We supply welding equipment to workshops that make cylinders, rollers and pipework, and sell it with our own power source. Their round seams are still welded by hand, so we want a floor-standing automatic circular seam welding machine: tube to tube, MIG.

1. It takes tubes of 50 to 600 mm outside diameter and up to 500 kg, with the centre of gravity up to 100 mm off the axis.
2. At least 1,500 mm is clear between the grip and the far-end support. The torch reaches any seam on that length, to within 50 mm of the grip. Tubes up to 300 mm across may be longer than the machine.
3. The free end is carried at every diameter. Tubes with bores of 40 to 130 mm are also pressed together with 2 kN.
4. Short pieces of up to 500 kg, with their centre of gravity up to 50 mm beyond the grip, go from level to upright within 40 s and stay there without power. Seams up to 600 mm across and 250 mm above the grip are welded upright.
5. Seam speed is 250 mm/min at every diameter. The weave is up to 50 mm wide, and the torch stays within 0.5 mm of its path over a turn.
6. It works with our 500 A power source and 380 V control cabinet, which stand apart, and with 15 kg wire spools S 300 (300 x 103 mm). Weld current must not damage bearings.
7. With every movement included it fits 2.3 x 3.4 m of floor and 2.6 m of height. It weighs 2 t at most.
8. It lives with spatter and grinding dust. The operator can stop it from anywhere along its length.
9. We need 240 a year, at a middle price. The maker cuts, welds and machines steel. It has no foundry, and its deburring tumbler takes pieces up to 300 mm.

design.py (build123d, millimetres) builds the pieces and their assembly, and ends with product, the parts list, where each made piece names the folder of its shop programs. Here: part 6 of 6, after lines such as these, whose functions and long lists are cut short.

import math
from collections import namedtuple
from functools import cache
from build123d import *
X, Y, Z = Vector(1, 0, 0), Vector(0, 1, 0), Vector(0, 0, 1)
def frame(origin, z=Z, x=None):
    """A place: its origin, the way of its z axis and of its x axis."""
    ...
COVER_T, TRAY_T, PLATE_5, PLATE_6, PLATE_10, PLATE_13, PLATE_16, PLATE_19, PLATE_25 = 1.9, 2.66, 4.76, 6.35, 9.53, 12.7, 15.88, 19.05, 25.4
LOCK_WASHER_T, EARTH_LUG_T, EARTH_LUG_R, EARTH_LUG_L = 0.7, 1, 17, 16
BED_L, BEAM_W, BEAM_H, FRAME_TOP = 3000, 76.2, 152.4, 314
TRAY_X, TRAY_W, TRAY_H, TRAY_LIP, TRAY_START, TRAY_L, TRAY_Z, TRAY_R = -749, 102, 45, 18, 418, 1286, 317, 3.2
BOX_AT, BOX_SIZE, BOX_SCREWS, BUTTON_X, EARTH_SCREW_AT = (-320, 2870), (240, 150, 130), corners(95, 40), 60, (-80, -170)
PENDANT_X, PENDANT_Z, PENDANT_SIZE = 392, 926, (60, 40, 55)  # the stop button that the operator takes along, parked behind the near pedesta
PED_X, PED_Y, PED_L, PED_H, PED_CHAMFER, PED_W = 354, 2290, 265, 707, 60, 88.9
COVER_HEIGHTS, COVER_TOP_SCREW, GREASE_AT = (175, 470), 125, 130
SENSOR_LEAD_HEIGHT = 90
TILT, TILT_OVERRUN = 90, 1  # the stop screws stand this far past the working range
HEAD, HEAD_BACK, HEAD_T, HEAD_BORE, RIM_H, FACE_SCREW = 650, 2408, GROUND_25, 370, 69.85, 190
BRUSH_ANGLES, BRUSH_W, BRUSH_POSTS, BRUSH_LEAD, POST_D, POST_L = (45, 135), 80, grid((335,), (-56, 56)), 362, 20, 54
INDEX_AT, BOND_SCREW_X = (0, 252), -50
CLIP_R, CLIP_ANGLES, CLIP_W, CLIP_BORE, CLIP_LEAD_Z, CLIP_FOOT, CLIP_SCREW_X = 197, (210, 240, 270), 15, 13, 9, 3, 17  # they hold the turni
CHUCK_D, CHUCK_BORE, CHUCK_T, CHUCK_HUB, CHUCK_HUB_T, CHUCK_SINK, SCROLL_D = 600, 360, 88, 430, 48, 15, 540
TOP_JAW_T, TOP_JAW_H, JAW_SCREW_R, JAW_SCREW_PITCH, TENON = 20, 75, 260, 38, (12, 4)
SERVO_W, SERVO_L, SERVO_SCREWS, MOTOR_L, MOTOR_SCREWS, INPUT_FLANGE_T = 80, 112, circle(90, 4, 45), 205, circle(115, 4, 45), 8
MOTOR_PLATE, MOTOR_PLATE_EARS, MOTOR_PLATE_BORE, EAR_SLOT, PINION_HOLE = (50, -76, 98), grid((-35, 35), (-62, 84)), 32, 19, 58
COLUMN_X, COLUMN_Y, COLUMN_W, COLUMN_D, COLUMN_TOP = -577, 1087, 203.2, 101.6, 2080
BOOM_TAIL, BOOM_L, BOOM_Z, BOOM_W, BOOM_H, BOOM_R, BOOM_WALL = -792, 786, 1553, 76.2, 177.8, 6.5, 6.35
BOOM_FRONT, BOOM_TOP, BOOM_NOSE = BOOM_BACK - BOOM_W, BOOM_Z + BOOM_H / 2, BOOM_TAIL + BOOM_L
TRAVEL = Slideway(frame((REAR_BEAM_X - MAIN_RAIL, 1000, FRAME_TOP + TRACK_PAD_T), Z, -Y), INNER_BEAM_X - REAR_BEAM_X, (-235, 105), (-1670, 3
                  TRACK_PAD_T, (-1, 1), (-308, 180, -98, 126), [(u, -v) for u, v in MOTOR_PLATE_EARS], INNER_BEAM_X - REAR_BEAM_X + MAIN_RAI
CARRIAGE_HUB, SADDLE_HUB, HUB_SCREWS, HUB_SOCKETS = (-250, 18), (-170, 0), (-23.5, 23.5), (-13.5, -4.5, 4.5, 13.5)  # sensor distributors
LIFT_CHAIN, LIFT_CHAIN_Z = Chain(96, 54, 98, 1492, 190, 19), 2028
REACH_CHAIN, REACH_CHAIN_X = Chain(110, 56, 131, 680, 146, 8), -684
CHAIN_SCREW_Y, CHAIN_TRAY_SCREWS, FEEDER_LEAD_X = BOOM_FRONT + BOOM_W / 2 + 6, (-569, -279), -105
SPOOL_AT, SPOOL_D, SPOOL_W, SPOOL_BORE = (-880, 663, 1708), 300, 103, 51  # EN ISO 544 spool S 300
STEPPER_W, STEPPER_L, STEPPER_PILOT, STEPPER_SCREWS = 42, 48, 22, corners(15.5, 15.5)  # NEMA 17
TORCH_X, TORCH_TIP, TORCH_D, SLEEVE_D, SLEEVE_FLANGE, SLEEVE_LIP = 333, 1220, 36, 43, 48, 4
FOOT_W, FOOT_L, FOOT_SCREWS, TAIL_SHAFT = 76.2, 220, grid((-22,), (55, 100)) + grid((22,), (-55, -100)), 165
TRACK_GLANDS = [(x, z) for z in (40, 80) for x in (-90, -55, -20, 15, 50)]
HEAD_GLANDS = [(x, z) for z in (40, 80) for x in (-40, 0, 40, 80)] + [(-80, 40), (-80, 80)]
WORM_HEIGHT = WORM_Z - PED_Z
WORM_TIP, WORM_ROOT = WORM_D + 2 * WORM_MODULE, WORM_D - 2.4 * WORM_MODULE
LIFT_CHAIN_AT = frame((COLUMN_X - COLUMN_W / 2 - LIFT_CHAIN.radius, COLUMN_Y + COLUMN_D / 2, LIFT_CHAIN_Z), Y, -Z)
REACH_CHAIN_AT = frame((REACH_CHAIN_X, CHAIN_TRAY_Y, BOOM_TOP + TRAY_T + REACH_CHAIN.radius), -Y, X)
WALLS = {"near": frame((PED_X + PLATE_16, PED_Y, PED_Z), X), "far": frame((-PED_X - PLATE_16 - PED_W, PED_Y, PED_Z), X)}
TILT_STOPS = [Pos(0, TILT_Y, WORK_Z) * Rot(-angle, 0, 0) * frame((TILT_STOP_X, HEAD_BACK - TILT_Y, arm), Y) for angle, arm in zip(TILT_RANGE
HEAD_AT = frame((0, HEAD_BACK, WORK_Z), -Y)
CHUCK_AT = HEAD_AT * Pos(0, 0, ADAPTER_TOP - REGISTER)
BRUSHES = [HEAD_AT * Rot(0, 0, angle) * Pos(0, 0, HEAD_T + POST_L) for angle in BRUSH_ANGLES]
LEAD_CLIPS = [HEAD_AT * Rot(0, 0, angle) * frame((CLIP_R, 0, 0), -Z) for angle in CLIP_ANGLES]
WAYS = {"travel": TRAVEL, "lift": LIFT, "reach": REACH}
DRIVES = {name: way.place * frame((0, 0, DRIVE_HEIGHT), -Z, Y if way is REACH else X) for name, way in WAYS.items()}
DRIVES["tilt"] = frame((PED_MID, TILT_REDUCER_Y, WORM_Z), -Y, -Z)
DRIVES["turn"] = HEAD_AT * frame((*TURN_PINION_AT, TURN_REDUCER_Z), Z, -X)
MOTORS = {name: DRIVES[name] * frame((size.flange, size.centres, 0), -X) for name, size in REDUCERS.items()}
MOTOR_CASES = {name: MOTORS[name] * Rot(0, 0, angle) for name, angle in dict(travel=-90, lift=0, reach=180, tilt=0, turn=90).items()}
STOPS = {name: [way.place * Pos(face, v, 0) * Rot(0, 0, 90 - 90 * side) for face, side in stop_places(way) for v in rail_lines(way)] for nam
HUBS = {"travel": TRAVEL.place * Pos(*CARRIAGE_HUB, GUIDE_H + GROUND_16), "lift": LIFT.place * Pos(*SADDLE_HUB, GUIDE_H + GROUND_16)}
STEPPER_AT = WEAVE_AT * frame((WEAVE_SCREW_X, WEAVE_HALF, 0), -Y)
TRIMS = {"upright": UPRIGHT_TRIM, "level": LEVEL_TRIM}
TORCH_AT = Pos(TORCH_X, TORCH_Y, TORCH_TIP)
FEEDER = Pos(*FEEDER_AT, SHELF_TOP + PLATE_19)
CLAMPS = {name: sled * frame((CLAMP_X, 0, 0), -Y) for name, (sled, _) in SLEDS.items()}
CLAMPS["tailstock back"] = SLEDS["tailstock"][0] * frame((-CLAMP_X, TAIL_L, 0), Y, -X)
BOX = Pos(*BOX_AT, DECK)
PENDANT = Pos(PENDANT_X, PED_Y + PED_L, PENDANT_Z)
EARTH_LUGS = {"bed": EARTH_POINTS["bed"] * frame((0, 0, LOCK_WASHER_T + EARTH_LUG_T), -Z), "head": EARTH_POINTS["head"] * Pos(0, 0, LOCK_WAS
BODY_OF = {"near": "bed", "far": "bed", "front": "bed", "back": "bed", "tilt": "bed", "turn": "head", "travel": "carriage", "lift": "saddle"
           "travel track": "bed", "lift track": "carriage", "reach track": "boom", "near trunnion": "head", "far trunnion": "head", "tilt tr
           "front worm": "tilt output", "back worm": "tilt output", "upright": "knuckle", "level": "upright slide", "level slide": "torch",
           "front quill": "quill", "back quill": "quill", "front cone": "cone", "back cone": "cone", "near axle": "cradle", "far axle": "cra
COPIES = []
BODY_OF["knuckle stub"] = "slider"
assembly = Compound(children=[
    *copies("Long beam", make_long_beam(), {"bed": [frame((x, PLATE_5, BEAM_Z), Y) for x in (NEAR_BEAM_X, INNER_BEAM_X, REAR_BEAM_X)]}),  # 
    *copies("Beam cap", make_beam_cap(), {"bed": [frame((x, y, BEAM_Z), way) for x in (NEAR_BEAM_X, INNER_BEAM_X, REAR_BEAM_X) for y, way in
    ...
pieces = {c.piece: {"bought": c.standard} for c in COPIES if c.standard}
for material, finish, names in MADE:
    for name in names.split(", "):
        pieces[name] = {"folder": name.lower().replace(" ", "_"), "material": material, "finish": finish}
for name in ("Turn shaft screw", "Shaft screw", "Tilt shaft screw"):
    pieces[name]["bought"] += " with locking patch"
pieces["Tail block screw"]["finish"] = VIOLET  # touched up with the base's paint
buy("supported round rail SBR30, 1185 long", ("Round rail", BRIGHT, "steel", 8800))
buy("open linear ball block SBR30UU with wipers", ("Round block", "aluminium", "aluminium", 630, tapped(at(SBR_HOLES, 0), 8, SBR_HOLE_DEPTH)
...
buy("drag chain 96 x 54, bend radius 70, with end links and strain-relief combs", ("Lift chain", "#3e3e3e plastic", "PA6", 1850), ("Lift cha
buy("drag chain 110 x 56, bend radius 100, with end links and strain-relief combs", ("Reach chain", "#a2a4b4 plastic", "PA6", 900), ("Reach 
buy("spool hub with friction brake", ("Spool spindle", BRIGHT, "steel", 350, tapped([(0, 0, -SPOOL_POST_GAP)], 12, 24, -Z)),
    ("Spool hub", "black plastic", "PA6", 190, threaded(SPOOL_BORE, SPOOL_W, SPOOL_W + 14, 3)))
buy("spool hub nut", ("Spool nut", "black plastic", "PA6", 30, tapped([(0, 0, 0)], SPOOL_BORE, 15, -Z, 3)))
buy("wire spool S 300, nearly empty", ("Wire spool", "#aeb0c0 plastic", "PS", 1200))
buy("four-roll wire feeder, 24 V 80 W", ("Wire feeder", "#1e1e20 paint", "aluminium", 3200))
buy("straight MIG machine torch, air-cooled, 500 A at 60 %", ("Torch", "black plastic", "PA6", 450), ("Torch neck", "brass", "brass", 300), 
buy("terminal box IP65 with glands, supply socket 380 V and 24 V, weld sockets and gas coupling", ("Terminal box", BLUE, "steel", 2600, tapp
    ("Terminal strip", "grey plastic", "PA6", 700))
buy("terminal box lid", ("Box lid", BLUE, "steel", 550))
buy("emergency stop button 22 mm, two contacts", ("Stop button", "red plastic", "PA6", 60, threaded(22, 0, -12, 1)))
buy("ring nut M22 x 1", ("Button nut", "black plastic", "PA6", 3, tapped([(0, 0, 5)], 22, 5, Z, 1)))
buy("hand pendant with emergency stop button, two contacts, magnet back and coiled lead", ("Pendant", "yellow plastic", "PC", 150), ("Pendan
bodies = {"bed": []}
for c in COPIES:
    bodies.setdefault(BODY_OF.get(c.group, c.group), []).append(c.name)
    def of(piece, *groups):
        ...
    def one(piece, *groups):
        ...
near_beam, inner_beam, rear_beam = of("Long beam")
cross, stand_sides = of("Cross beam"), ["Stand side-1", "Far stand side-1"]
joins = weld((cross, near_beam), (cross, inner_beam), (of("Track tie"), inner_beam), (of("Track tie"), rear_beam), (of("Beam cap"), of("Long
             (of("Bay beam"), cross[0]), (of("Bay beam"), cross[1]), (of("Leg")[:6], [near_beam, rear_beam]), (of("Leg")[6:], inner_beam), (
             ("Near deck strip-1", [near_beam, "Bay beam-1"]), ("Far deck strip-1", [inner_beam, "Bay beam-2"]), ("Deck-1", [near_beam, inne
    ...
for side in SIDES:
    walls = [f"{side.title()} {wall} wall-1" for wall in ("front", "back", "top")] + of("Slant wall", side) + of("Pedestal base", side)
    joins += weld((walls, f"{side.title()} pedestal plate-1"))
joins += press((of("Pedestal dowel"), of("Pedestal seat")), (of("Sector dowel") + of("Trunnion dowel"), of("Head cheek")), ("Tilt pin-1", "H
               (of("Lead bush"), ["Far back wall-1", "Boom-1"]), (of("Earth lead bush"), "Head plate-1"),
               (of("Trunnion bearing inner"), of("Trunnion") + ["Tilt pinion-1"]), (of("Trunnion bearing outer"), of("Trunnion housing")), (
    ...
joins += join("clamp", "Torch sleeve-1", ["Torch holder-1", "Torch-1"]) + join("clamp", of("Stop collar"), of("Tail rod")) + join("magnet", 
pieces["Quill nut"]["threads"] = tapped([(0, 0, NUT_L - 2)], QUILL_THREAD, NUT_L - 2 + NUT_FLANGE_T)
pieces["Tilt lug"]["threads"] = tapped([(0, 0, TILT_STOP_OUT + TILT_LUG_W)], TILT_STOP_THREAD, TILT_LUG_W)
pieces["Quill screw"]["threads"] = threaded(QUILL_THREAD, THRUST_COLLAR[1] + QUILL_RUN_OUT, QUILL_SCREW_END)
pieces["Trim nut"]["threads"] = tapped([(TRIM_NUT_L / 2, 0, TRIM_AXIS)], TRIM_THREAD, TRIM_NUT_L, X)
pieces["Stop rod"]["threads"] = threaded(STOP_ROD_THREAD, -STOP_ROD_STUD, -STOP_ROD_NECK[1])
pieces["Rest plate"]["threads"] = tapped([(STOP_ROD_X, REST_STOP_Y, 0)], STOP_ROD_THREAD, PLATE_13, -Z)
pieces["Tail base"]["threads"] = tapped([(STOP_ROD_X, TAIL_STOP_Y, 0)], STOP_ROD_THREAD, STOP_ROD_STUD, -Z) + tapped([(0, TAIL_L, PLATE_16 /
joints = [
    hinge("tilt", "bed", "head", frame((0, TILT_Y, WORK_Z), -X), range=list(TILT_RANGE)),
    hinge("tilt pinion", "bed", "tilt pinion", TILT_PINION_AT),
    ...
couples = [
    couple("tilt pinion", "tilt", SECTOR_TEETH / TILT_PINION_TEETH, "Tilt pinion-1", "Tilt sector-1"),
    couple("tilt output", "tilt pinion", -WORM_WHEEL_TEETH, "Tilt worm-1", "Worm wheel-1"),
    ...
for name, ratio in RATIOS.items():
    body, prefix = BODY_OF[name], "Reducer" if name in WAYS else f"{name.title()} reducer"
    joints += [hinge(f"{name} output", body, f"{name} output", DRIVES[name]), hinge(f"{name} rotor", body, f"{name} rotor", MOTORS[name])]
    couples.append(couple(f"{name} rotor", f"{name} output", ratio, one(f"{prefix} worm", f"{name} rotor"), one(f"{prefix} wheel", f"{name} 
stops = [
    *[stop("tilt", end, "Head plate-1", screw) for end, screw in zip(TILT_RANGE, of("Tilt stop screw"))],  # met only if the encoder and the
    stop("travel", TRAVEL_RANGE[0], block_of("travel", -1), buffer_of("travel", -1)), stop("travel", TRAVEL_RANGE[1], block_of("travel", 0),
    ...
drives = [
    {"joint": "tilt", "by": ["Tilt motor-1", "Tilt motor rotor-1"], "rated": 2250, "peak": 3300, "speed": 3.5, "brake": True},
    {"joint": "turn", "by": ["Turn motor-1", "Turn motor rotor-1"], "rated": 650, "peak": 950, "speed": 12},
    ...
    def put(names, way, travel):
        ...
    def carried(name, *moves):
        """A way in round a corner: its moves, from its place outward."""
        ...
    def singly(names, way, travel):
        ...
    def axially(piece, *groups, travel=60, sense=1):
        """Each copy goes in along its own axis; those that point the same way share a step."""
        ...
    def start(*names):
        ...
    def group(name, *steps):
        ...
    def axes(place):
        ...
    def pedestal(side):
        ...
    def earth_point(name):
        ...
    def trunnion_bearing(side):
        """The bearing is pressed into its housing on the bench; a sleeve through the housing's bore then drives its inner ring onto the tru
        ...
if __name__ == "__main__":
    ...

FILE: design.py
    def track(name):
        up, group_name = axes(WAYS[name].place)[2], f"{name} track"
        return put(of(f"{name.title()} rail"), up, 60) + axially("Rail screw", group_name) + put(f"{name.title()} rack-1", up, 60) + axially("Rack screw", group_name)

    def blocks(name):
        return put(of("Guide block", name), -axes(WAYS[name].place)[2], 60) + axially("Block screw", name) + axially("Limit switch", name)

    def end_stops(name, *numbers):
        steps, track_name = [], f"{name} track"
        for k in numbers or range(len(STOPS[name])):
            along, _, up = axes(STOPS[name][k])
            steps += (group(f"{name} stop {k + 1}", start(of("End stop", track_name)[k]), put(of("Buffer", track_name)[k], -along, 20))
                      + put(f"@{name} stop {k + 1}", along, 60) + put(of("Stop screw", track_name)[2 * k:2 * k + 2], up, 60))
        return steps

    def servo_drive(name):
        (along, _, out), output, kind = axes(DRIVES[name]), f"{name} output", "Travel" if name == "travel" else "Saddle"
        return (group(f"{name} pinion", start(one("Rack pinion", output)), put(of("Pinion key", output), along, 20))
                + group(f"{name} drive", start(one(f"{kind} reducer", name), one("Reducer wheel", output), one("Reducer worm", f"{name} rotor")),
                        put(of("Motor plate", name), out, 30), axially("Reducer screw", name), put(f"@{name} pinion", out, 120), axially("Shaft washer", output), axially("Shaft screw", output),
                        put([one(f"{kind} servo", name), one("Servo rotor", f"{name} rotor")], along, 60), axially("Servo screw", name, travel=130))
                + put(f"@{name} drive", -out, 120) + axially("Motor plate screw", name, travel=100))

    def motor(name):
        title, out = name.title(), axes(DRIVES[name])[0]
        beside = [(MOTORS[name] * Pos(x, y, 0)).position - MOTORS[name].position for x, y in MOTOR_SCREWS]
        bolts = [step for bolt, side in zip(of("Motor bolt", name), beside) for step in carried(bolt, out * 17, side * 0.45, out * 220)]
        return put([f"{title} motor-1", f"{title} motor cowl-1", f"{title} motor rotor-1"], out, 60) + bolts

    def rail_clamp(name, screw):
        along, _, out = axes(CLAMPS[name])
        return put(of("Rail clamp", name), out, 40) + axially("Clamp screw", name) + put(of(screw, f"{name} clamp"), along, 70)

    def sled(name, screw):
        return put(of("Round block", name), -Z, 60) + axially(screw) + rail_clamp(name, "Tommy screw")

    def jack(name, title):
        return put([f"{title} jack-1", f"{title} jack screw-1", f"{title} jack worm-1"], Z, 420) + axially("Jack bolt", name, travel=160)

    def roller(side):
        inner, outer = of("Roller bearing inner", f"{side} axle"), of("Roller bearing outer", f"{side} roller")
        return (group(f"{side} roller", start(one("Roller axle", f"{side} axle")), put([inner[0], outer[0]], Y, 50), put(of("Roller", f"{side} roller"), -Y, 80), put([inner[1], outer[1]], -Y, 50))
                + put(f"@{side} roller", Z, 80))

    def trim(name):
        along, across, out = axes(TRIMS[name])
        knob = f"{name} knob"
        return (put(of("Trim body", name), out, 50) + axially("Trim screw", name) + put(of("Trim nut", f"{name} slide"), out, 50) + put(of("Trim rod", name), along, 130) + axially("Trim lock", f"{name} lock", travel=15)
                + put(of("Trim spindle", knob), along, 160) + axially("Trim lock nut", knob, travel=20) + axially(f"{name.title()} knob", travel=30) + axially("Knob set screw", knob, travel=30))

    bed = (start(inner_beam) + put(cross, X, 100) + put(near_beam, X, 100) + put(of("Track tie"), -X, 100) + put(rear_beam, -X, 100) + axially("Beam cap", travel=20) + put(of("Bay beam"), Z, 100)
           + put(of("Leg"), -Z, 50) + put(of("Foot plate"), -Z, 50) + put(of("Tray arm"), -X, 50) + put(["Travel rack pad-1", "Travel pad-1"], Z, 50)
           + singly(["Near deck strip-1", "Far deck strip-1", "Deck-1", "Head deck-1"], Z, 50) + put(of("Pedestal seat"), Z, 50)
           + axially("Levelling screw") + put(of("Round rail"), Z, 60) + axially("Round rail screw") + track("travel") + singly(of("Cable tray"), Z, 60) + axially("Tray screw"))

    head = (group("turn shaft", start("Turn shaft-1"), put(of("Turn key"), -X, 20))
            + group("slewing ring", start("Slewing ring-1", "Slewing gear-1"), axially("Ring dowel"))
            + group("head", start("Head plate-1"), put("Head cheek-1", X, 50), put("Head cheek-2", -X, 50), singly(of("Head rim"), -Y, 100), earth_point("head"),
                    axially("Trunnion", travel=30), axially("Trunnion dowel"), axially("Trunnion screw"), axially("Tilt sector", travel=70), axially("Sector dowel"), axially("Sector screw"),
                    axially("Tilt pin"), axially("Trunnion shim"), axially("Earth lead bush", travel=30),
                    put("Turn spacer-1", Y, 50), put(["Turn reducer-1", "Turn reducer wheel-1", "Turn reducer worm-1"], Y, 50), axially("Turn reducer screw", travel=100),
                    put("@slewing ring", -Y, 100), axially("Ring screw", travel=50), axially("Index switch"), axially("Lead clip", travel=30), axially("Clip screw"), motor("turn"),
                    put("@turn shaft", -Y, 250), put("Turn pinion-1", -Y, 80), axially("Turn washer"), axially("Turn shaft screw"),
                    put("Grease shield-1", -Y, 50), put("Earth ring-1", -Y, 50), put(of("Brush post"), -Y, 100), axially("Post screw"), put(of("Brush holder") + of("Earth brush"), -Y, 50), axially("Brush screw"),
                    put("Chuck adapter-1", -Y, 50), axially("Adapter screw"), put("Head apron-1", -Y, 50)))

    stop_screws = [step for screw, jam_nut, place in zip(of("Tilt stop screw"), of("Tilt stop nut"), TILT_STOPS)
                   for step in group(screw, start(screw), put(jam_nut, -axes(place)[2], 70)) + put(f"@{screw}", axes(place)[2], 60)]
    positioner = (pedestal("far") + put("@far pedestal", Z, 100) + axially("Pedestal screw", "far", travel=40) + axially("Pedestal dowel", "far", travel=40)
                  + head + put("@head", X, 150) + trunnion_bearing("far") + stop_screws
                  + pedestal("near") + put("@near pedestal", X, 200) + axially("Pedestal screw", "near", travel=40) + axially("Pedestal dowel", "near", travel=40) + trunnion_bearing("near")
                  + put("Pedestal cover-1", X, 30) + put("Pedestal cover-2", Z, 750) + axially("Cover screw", travel=20) + axially("Grease nipple")
                  + put(["Chuck body-1", "Chuck scroll-1", *of("Chuck lever"), *of("Chuck jaw")], -Y, 150) + axially("Chuck screw", travel=120) + axially("Top jaw", travel=30) + axially("Jaw screw")
                  + put("Head face-1", Z, 400) + axially("Face screw", travel=30))

    rest = (group("rest box", start("Rest top-1"), put(of("Rod boss"), Z, 60), put(of("Rest side"), -Z, 80), put(of("Rest end"), -Z, 80), put("Rest lug-1", X, 30), put("Rest lug-2", -X, 30))
            + group("cradle", start("Cradle bar-1"), put("Cradle plate-1", Y, 30), put("Cradle plate-2", -Y, 30), put(of("Cradle end"), Z, 90))
            + group("rest sled", start("Rest plate-1"), sled("rest", "Round block screw")) + put("@rest sled", -Y, 1200) + put("Stop rod-1", -Z, 20)
            + put("@rest box", Z, 60) + axially("Lug screw", travel=90) + put(of("Rod bush"), Z, 200) + jack("rest", "Rest")
            + [step for rod, collar in zip(of("Rest rod"), of("Rod collar")) for step in group(rod, start(rod), put(collar, Z, 30)) + put(f"@{rod}", Z, 450)]
            + put("Rest handwheel-1", -Y, 40) + axially("Wheel set screw", "rest wheel", travel=20)
            + put("@cradle", Z, 50) + axially("Cradle screw", travel=100) + roller("near") + roller("far") + axially("Axle bolt", travel=25))

    quill = (group("live spindle", start("Live spindle-1"), put(of("Taper bearing cone", "back cone") + of("Taper bearing cup", "back quill"), -Y, 30), axially("Bearing shim", "front cone", travel=90),
                   put(of("Taper bearing cone", "front cone") + of("Taper bearing cup", "front quill"), Y, 90))
             + group("quill", start("Quill-1"), put("Quill nut-1", -Y, 50), put("@live spindle", Y, 80), put("Quill nose-1", Y, 80), axially("Nose screw"), put("Cone seal-1", Y, 80), put("Live cone-1", Y, 50))
             + group("barrel", start("Barrel-1"), put("Quill guide-1", Y, 110), axially("Guide screw"), put("@quill", Y, 240), axially("Quill key"), put("Quill screw-1", -Y, 200),
                     put(["Thrust bearing shaft ring-1", "Thrust bearing housing ring-1"], -Y, 90), put("Disc springs-1", -Y, 80),
                     put("Rear cap-1", -Y, 80), axially("Rear cap screw"), put("Knob key-1", X, 20), put("Quill knob-1", -Y, 40), axially("Knob handle", travel=20), axially("Shaft washer", "quill screw"), axially("Shaft screw", "quill screw")))

    tailstock = (group("tail shelf", start("Tail shelf-1"), put(of("Tail boss"), Z, 60)) + quill
                 + [step for collar, screw in zip(of("Stop collar"), of("Collar screw")) for step in group(collar, start(collar), put(screw, X, 40))]
                 + group("tailstock", start("Tail base-1"), put("Stand front-1", Z, 50), singly(stand_sides, Y, 260), put("@tail shelf", Y, 260), sled("tailstock", "Tail block screw"),
                         axially("Tail bush", travel=200), jack("tailstock", "Tail"), put(of("Tail rod"), Z, 450), singly([f"@{collar}" for collar in of("Stop collar")], -Z, 40), axially("Tommy screw", "barrel lock", travel=130),
                         put("Barrel foot-1", Z, 80), axially("Rod screw", travel=80), put("@barrel", Z, 100),
                         *[carried(screw, -Z * 31, X * 1.8 * x, Y * 250) for screw, (x, _) in zip(of("Barrel screw"), FOOT_SCREWS)],
                         put("Stand back-1", Y, 60), axially("Stand screw"), rail_clamp("tailstock back", "Clamp lever"), put("Tail handwheel-1", Y, 40), axially("Wheel set screw", "tailstock wheel", travel=20)))

    column = (group("column", start("Carriage-1"), put("Column-1", Z, 50), put("Column cap-1", Z, 20), singly(["Column stop-1", "Lift rack pad-1", "Lift pad-1"], -Y, 50),
                    blocks("travel"), put("Pinion guard-1", -Z, 40), axially("Guard screw", travel=45), put(of("Sensor hub", "travel"), Z, 30), axially("Hub screw", "travel"), axially("Buffer", "carriage", travel=20), track("lift"))
              + put("@column", -Y, 800) + end_stops("travel") + servo_drive("travel"))
    saddle = (group("boom slide", start("Boom slide-1"), blocks("reach"), servo_drive("reach"))
              + group("saddle", start("Saddle-1"), put(of("Saddle rib"), -Y, 50), axially("Rib dowel", travel=20), blocks("lift"), put(of("Sensor hub", "lift"), -Y, 30), axially("Hub screw", "lift"))
              + put("@saddle", Z, 700) + end_stops("lift") + servo_drive("lift") + put("Chain bracket-1", -Y, 300) + axially("Bracket screw"))

    torch_mount = (put("Weave body-1", X, 50) + axially("Weave screw", travel=130) + axially("Limit switch", "boom", travel=20)
                   + group("weave slider", start("Weave slider-1"), put(of("Weave bush"), Y, 50)) + put("@weave slider", X, 130) + put(of("Weave rod"), -Y, 150) + axially("Rod set screw")
                   + put(["Weave stepper-1", "Ball screw-1", "Ball nut-1"], Y, 130) + axially("Stepper screw") + axially("Ball nut screw") + put("Weave lid-1", Z, 30) + put("Grease cap-1", Z, 30) + axially("Lid screw")
                   + put("Swivel ring-1", X, 30) + axially("Swivel screw") + group("knuckle", start("Swivel knuckle-1"), put("Swivel pin-1", -X, 30)) + put("@knuckle", X, 50)
                   + axially("Shaft washer", "knuckle stub") + axially("Shaft screw", "knuckle stub") + put("Swivel lever-1", X, 50) + trim("upright") + trim("level")
                   + group("torch arm", start("Torch arm-1"), put("Torch holder-1", X, 30), axially("Holder screw"), put("Torch sleeve-1", Z, 40), axially("Thumb screw")) + put("@torch arm", X, 50) + axially("Arm screw", travel=80)
                   + put(["Torch-1", "Torch neck-1", "Torch nozzle-1"], Z, 450))
    feeder = (group("shelf", start("Shelf-1"), put(of("Shelf gusset"), -Z, 50), put("Shelf strip-1", -Z, 50), put("Spool post-1", Z, 30), put("Feeder insulator-1", Z, 30), axially("Insulator screw"))
              + put("@shelf", -Y, 50) + axially("Shelf screw", travel=40) + put("Wire feeder-1", Z, 50) + axially("Feeder screw", travel=30)
              + put(["Spool spindle-1", "Spool hub-1"], -Y, 50) + axially("Spindle screw") + put("Wire spool-1", -Y, 130) + axially("Spool nut", travel=30))
    boom = (group("boom", start("Boom-1"), put("Nose plate-1", X, 30), put(["Reach rack pad-1", "Reach pad-1"], Y, 30), track("reach"), end_stops("reach", 2, 3)))

    reach_drive = [c.name for c in COPIES if c.group in ("reach output", "reach rotor")] + [n for piece in ("Motor plate", "Reducer screw", "Saddle reducer", "Saddle servo", "Servo screw") for n in of(piece, "reach")]
    boom_in = [{**put("@boom", -X, 800)[0], "aside": dict.fromkeys(reach_drive, list((Z - X).normalized() * (EAR_SLOT / 2 - 3.4)))}]  # the drive stands back in its slots
    chains = (put("Chain tray-1", X, 900) + axially("Chain tray screw", travel=20) + put(["Reach chain-1", "Reach chain loop-1"], -X, 900) + axially("Lead bush", "boom", travel=20) + put(["Lift chain-1", "Lift chain loop-1"], Y, 150)
              + axially("Chain screw", travel=20) + axially("Chain end screw", travel=15))
    box = (put("Terminal box-1", Z, 30) + axially("Box screw", travel=140) + earth_point("bed") + put("Terminal strip-1", Z, 140)
           + group("box lid", start("Box lid-1"), put("Stop button-1", Z, 50), axially("Button nut", travel=40)) + put("@box lid", Z, 50) + axially("Box lid screw")
           + put(["Pendant-1", "Pendant button-1"], Z, 130))

    order = (bed + positioner + rest + tailstock + put("@tailstock", -Y, 500) + put("Stop rod-2", -Z, 20) + put("Stop rod-3", Y, 20)
             + column + saddle + put("@boom slide", -Y, 50) + axially("Rib screw") + boom + boom_in + end_stops("reach", 0, 1)
             + chains + torch_mount + feeder + box)

    # ------------------------------------------------------------ cables
    # The cabinet (isolator, a breaker for each rail, PLC, drives, safety relay) and the 500 A power source, with its gas valve, stand apart; all leads end at the terminal box.
    # 380 V three-phase, 6 A, from the cabinet's two inverters: tilt motor 1.6 A with its brake and encoder, turn motor 1.6 A with its encoder; one 12 mm lead each.
    #   The PLC sets the tilt by the encoder and slows it before each end; the two switches stop the motor half a degree short of the stop screws.
    # 380 V three-phase, 6 A, from three servo drives: travel, lift and reach; one 9 mm hybrid lead each, with encoder and 24 V brake.
    #   Each drive is limited to its motor's rated 1.2 A, which gives the 2,800 N peak at the rack that reducer and pinion bear.
    # 24 V DC, 10 A, from the cabinet's supply: stepper driver 2 A, feeder controller 4 A, and the PLC's inputs. The travel switches reach it by the carriage's
    #   distributor, those of lift and reach by the saddle's; the weave, index and two tilt switches have leads of their own.
    # Weld circuit, 39 V, 500 A at 60 %: power source, weld lead of 120 mm2, torch, arc, work, chuck, earth ring, two brushes, two earth leads of 70 mm2, power source.
    # Protective earth: a core in each motor lead, and a lead each to the bonding screws of bed and head, on bare metal.
    # The stop buttons on the box and on the pendant are in series; their two contacts open the safety relay: the drives lose their torque, the brakes close and the weld enable drops.

    def station(body, place, point, way):
        spot = (place * Pos(point)).position
        return body, spot, (place * Pos(Vector(point) + way)).position - spot

    def lead(d, *stations, finish="black rubber"):
        through = [[body, [round(v, 1) for v in point], [round(v, 3) for v in Vector(way).normalized()]] for body, point, way in stations]
        return {"d": d, "finish": finish, "through": through}

    def lane(stations, across, up):
        """One lead of a bundle: it keeps its place in the bundle through every bend."""
        shift, before, laid = X * across + Z * up, -Y, []
        for body, point, way in stations:
            way = Vector(way).normalized()
            if before.cross(way).length > 1e-6:
                shift = shift.rotate(Axis((0, 0, 0), before.cross(way)), before.get_angle(way))
            laid.append((body, Vector(point) + shift, way))
            before = way
        return laid

    def in_chain(chain, place, long_body, short_body):
        middle = chain.radius - chain.h / 2
        return [station(long_body, place, (chain.long, -middle, 0), -X), station(short_body, place, (0, -middle, 0), -X), station(short_body, place, (-middle, 0, 0), Y),
                station(short_body, place, (0, middle, 0), X), station(short_body, place, (chain.short, middle, 0), X)]

    def gland(number, way):
        u, z = (TRACK_GLANDS if way.Y > 0 else HEAD_GLANDS)[number]
        return station("bed", BOX, Vector(u, 0, z) + way * 20, way), station("bed", BOX, Vector(u, 0, z) + way * (BOX_SIZE[1] / 2 + 22), way)

    def plug(body, place):
        return station(body, place, (0, 0, 36), -Z)

    def servo_plug(name):
        return station(BODY_OF[name], MOTOR_CASES[name], (-SERVO_W / 2 - 14, 0, 22 - SERVO_L), X)

    def motor_gland(name, side=1):
        return station(BODY_OF[name], MOTOR_CASES[name], (88, 45 * side, -75), -Y * side)

    def earth_lug(name):
        return station(name, EARTH_LUGS[name], (EARTH_LUG_R, 0, -EARTH_LUG_L), Z)

    def turned_back(stations):
        return [(body, point, -Vector(way)) for body, point, way in stations[::-1]]

    LANE_X, LANE_Z, LOOP_R, UPPER_RUN = TRAY_X + 24, TRAY_Z + 18, 70, REACH_CHAIN_AT.position.Z + REACH_CHAIN.radius - REACH_CHAIN.h / 2
    TOW_Y, TOW_Z = COLUMN_Y + COLUMN_D / 2 - LOOP_R, LIFT_CHAIN_Z - LIFT_CHAIN.long - LOOP_R
    LOOP_Y = TOW_Y - TRAVEL.stroke[1] / 2 - 10  # the fold moves half as far as the carriage
    to_carriage = [("bed", (LANE_X + 75, BED_L + 65, LANE_Z), -X), ("bed", (LANE_X, BED_L - 10, LANE_Z), -Y), ("carriage", (LANE_X, LOOP_Y, LANE_Z), -Y),
                   ("carriage", (LANE_X, LOOP_Y - LOOP_R, LANE_Z + LOOP_R), Z), ("carriage", (LANE_X, LOOP_Y, LANE_Z + 2 * LOOP_R), Y), ("carriage", (LANE_X + 10, TOW_Y, TOW_Z), Y)]
    to_saddle = to_carriage + in_chain(LIFT_CHAIN, LIFT_CHAIN_AT, "carriage", "saddle") + [("saddle", (-825, 1050, 1762), X - 2 * Y)]
    to_boom = (to_saddle + [("saddle", (-740, 990, 1835), X + Z), ("saddle", (-650, 1005, UPPER_RUN + 5), X), ("saddle", (-538, 1025, UPPER_RUN), X), ("saddle", (-464, 951, UPPER_RUN), -Y)]
               + turned_back(in_chain(REACH_CHAIN, REACH_CHAIN_AT, "boom", "saddle")))

    def from_box(number, stations, across, up):
        start, mouth = gland(number, Y)
        return [start, mouth, ("bed", mouth[1] + (-70, 70 + 4 * number, 0), -X), *lane(stations, across, up)]

    def to_torch(x, y, bend=(-70, 32, 80)):
        """bend: where the last bend begins, from where it ends."""
        top = TORCH_AT.position + (x, y, 387)
        return [("torch", top + (0, 0, 40) + bend, (-bend[0], -bend[1], 0)), ("torch", top + (0, 0, 40), -Z), ("torch", top, -Z)]

    def to_head(number, across):
        return [*gland(number, -Y), ("bed", (across - 250, 2660, 480), Z), ("bed", (across - 250, 2670, 760), Z), ("head", (across - 230, 2530, 940), Z - Y)]

    def to_hub(name, socket, switch, *between):
        body, hub = BODY_OF[name], HUBS[name] * Pos(0, HUB_SOCKETS[socket], 0)
        return lead(4, *turned_back([plug(body, switch)]), *[(body, *spot) for spot in between], station(body, hub, (0, 0, 36), -Z), station(body, hub, (0, 0, 22), -Z))

    switches = {name: [c.place for c in COPIES if c.piece == "Limit switch" and c.group == name] for name in (*WAYS, "far", "boom")}
    DROP_X, NOSE_RUN, EARTH_GREEN = FEEDER_LEAD_X, BOOM_TOP + TRAY_T + REACH_CHAIN.h / 2, "#6fa82a plastic"
    cables = [
        lead(21, *from_box(0, to_boom, 8, -4), ("boom", (120, 915, NOSE_RUN + 25), (4, 1, 1)), *to_torch(0, 6)),  # weld lead
        lead(8, *from_box(1, to_boom, 13, 11.5), ("boom", (120, 935, NOSE_RUN + 25), (4, 1, 1)), *to_torch(-9, -9, (-60, 65, 85)), finish="blue plastic"),  # gas hose
        lead(9, *from_box(2, to_carriage, -16.5, -10), ("carriage", (LANE_X - 5, TOW_Y - 5, TOW_Z + 80), -Y), ("carriage", (-660, 900, 545), (0.4, -1, 0)), servo_plug("travel")),
        lead(9, *from_box(3, to_saddle, -7, -10), ("saddle", (-690, 990, 1790), X), servo_plug("lift")),
        lead(9, *from_box(4, to_saddle[:-1], -8, -0.5), ("saddle", (-875, 1070, 1730), -Z - Y), servo_plug("reach")),
        lead(6, *from_box(5, to_carriage, -17, -2), ("carriage", (LANE_X, 1205, 440), Y), station("carriage", HUBS["travel"], (0, -28, 8), Y)),
        lead(6, *from_box(6, to_saddle, 4, 10.5), ("saddle", (-810, 1020, 1600), -Z), ("saddle", (-740, 1015, 1440), X), station("saddle", HUBS["lift"], (0, 28, 8), -Y)),
        lead(6, *from_box(7, to_boom, -3.5, 7.5), ("boom", (30, 940, 1665), Y - 0.5 * Z), ("boom", (10, 980, 1620), -Z), station("boom", STEPPER_AT, (-STEPPER_W / 2, 0, 8 - STEPPER_L), X)),
        lead(4, *from_box(8, to_boom, -10, 7), ("boom", (25, 990, 1660), Y - 0.3 * Z), plug("boom", switches["boom"][0])),
        lead(6, *from_box(9, to_boom[:-1], -1, 15), ("boom", (DROP_X - 40, CHAIN_SCREW_Y, NOSE_RUN), X), ("boom", (DROP_X, CHAIN_SCREW_Y, BOOM_TOP), -Z), ("boom", (DROP_X - 60, CHAIN_SCREW_Y, BOOM_Z + 30), -X),
             ("boom", (BOOM_TAIL, CHAIN_SCREW_Y, BOOM_Z + 30), -X), ("boom", (BOOM_TAIL - 35, BOOM_FRONT - 5, BOOM_Z + 40), -Y), station("boom", FEEDER, (-45, 15, 100), X)),  # feeder motor
        lead(7, station("boom", FEEDER, (74, -42, 40), X), ("boom", (-210, 700, 1720), (1, 0.3, 0.5)), *to_torch(8, -10, (-180, -60, 190))),  # wire liner, in one free sweep of radius 190 or more
        lead(1.2, ("boom", Vector(SPOOL_AT) + (0, -33, -101), X), station("boom", FEEDER, (-68, -42, 40), X), finish="copper"),  # welding wire
        to_hub("travel", 3, switches["travel"][0]), to_hub("travel", 0, switches["travel"][1], ((-460, 1000, 440), Y), ((-460, 1210, 440), Y)),
        to_hub("lift", 3, switches["lift"][0]), to_hub("lift", 2, switches["lift"][1], ((-633, 974, 1640), -Z), ((-633, 974, 1510), -Z)),
        to_hub("lift", 0, switches["reach"][0], ((-472, 998, 1488), -X), ((-535, 976, 1472), -X)), to_hub("lift", 1, switches["reach"][1], ((-730, 998, 1475), X), ((-620, 965, 1465), X)),
        lead(12, *gland(3, -Y), ("bed", (-170, 2720, 378), X), ("bed", (130, 2720, 330), X), ("bed", (230, 2600, 560), Z), ("bed", (330, 2566, 690), X), ("bed", (510, 2566, 704), X), motor_gland("tilt", -1)),
        lead(12, *to_head(7, 60)[:3], ("bed", (-190, 2630, 740), Z), ("head", (-203, 2472, 918), -Y), *[station("head", clip, (0, along, CLIP_LEAD_Z), -Y) for clip in LEAD_CLIPS for along in (10, -10)],
             ("head", (62, 2490, 768), Y), motor_gland("turn")),  # by way of the tilt axis, then clipped round the bore
        lead(6, *gland(9, -Y), ("bed", (-340, 2742, 400), X), ("bed", (200, 2742, 330), X), ("bed", (285, 2700, 430), Z), ("bed", (295, 2680, 860), Z), ("bed", (350, 2660, 940), X),
             station("bed", PENDANT, (0, PENDANT_SIZE[1] + 12, PENDANT_SIZE[2] / 3), -Y)),  # the pendant's lead is coiled, and stretches to the tail end
        lead(4, *to_head(6, 40), ("head", (-150, 2480, 1170), X + Z), plug("head", HEAD_AT * frame((*INDEX_AT, 0), -Z))),
        lead(16, *to_head(1, 0), ("head", (-245, 2500, 1130), Z), *[station("head", BRUSHES[1], (BRUSH_LEAD, 0, z), Z) for z in (-HEAD_T - POST_L - 10, -18)]),  # earth lead
        lead(16, *to_head(2, 20), ("head", (-190, 2500, 1120), Z), ("head", (150, 2490, 1190), X), *[station("head", BRUSHES[0], (BRUSH_LEAD, 0, z), Z) for z in (-HEAD_T - POST_L - 10, -18)]),  # earth lead
        *[lead(4, *gland(number, -Y), station("bed", WALLS["far"], (PED_L, SENSOR_LEAD_HEIGHT, PED_W / 2 + side), -X), station("bed", WALLS["far"], (180, 200, 25 + side), Y),
               station("bed", switch, (0, 25, 60), -Y), plug("bed", switch)) for number, side, switch in zip((0, 4), (-3, 3), switches["far"])],
        lead(5, *to_head(5, -25), ("head", (-200, 2520, 1150), X + Z), ("head", (-100, 2440, 1215), X - Y), earth_lug("head"), finish=EARTH_GREEN),
        lead(5, *gland(8, -Y), earth_lug("bed"), finish=EARTH_GREEN),
        lead(4, *[station("bed", WALLS["near"], (GREASE_AT, height, PED_W / 2), -Y) for height in (PED_H - 6, WORM_HEIGHT + WORM_TIP / 2 + 4)], finish="white plastic"),  # grease line to the worm
    ]

    PAYLOAD, GRIP_AT = 500, list((CHUCK_AT * Pos(0, 0, CHUCK_T + TOP_JAW_H)).position)
    product = {
        "name": "Automatic circular seam welding machine",
        "yearly": 240,
        "pieces": pieces, "bodies": bodies, "joins": joins, "joints": joints, "couples": couples, "stops": stops, "drives": drives, "cables": cables, "order": order,
        "tools": [{"on": "Chuck body-1", "at": GRIP_AT, "payload_kg": PAYLOAD}, {"on": "Torch-1", "at": list(TORCH_AT.position), "payload_kg": 5},
                  {"on": "Spool hub-1", "at": list(SPOOL_AT), "payload_kg": 15}],
        "carries": [{"on": of("Roller"), "newtons": 9.81 * PAYLOAD}],
        "show": [
            {"move": {"travel": 850, "reach": -TORCH_X, "lift": -200}, "seconds": 1.5},
            {"move": {"turn": 120, "weave": 20}, "seconds": 0.7, "steady": True},
            {"move": {"turn": 240, "weave": -20}, "seconds": 0.7, "steady": True},
            {"move": {"turn": 360, "weave": 0}, "seconds": 0.7, "steady": True},
            {"move": {"lift": 0, "travel": 300}, "seconds": 1},
            {"move": {"tilt": TILT}, "seconds": 1.6},
        ],
        "spec": {
            "size": [1600, BED_L, 2130],
            "grams": 1600000,
            "volts": 380,
        },
    }
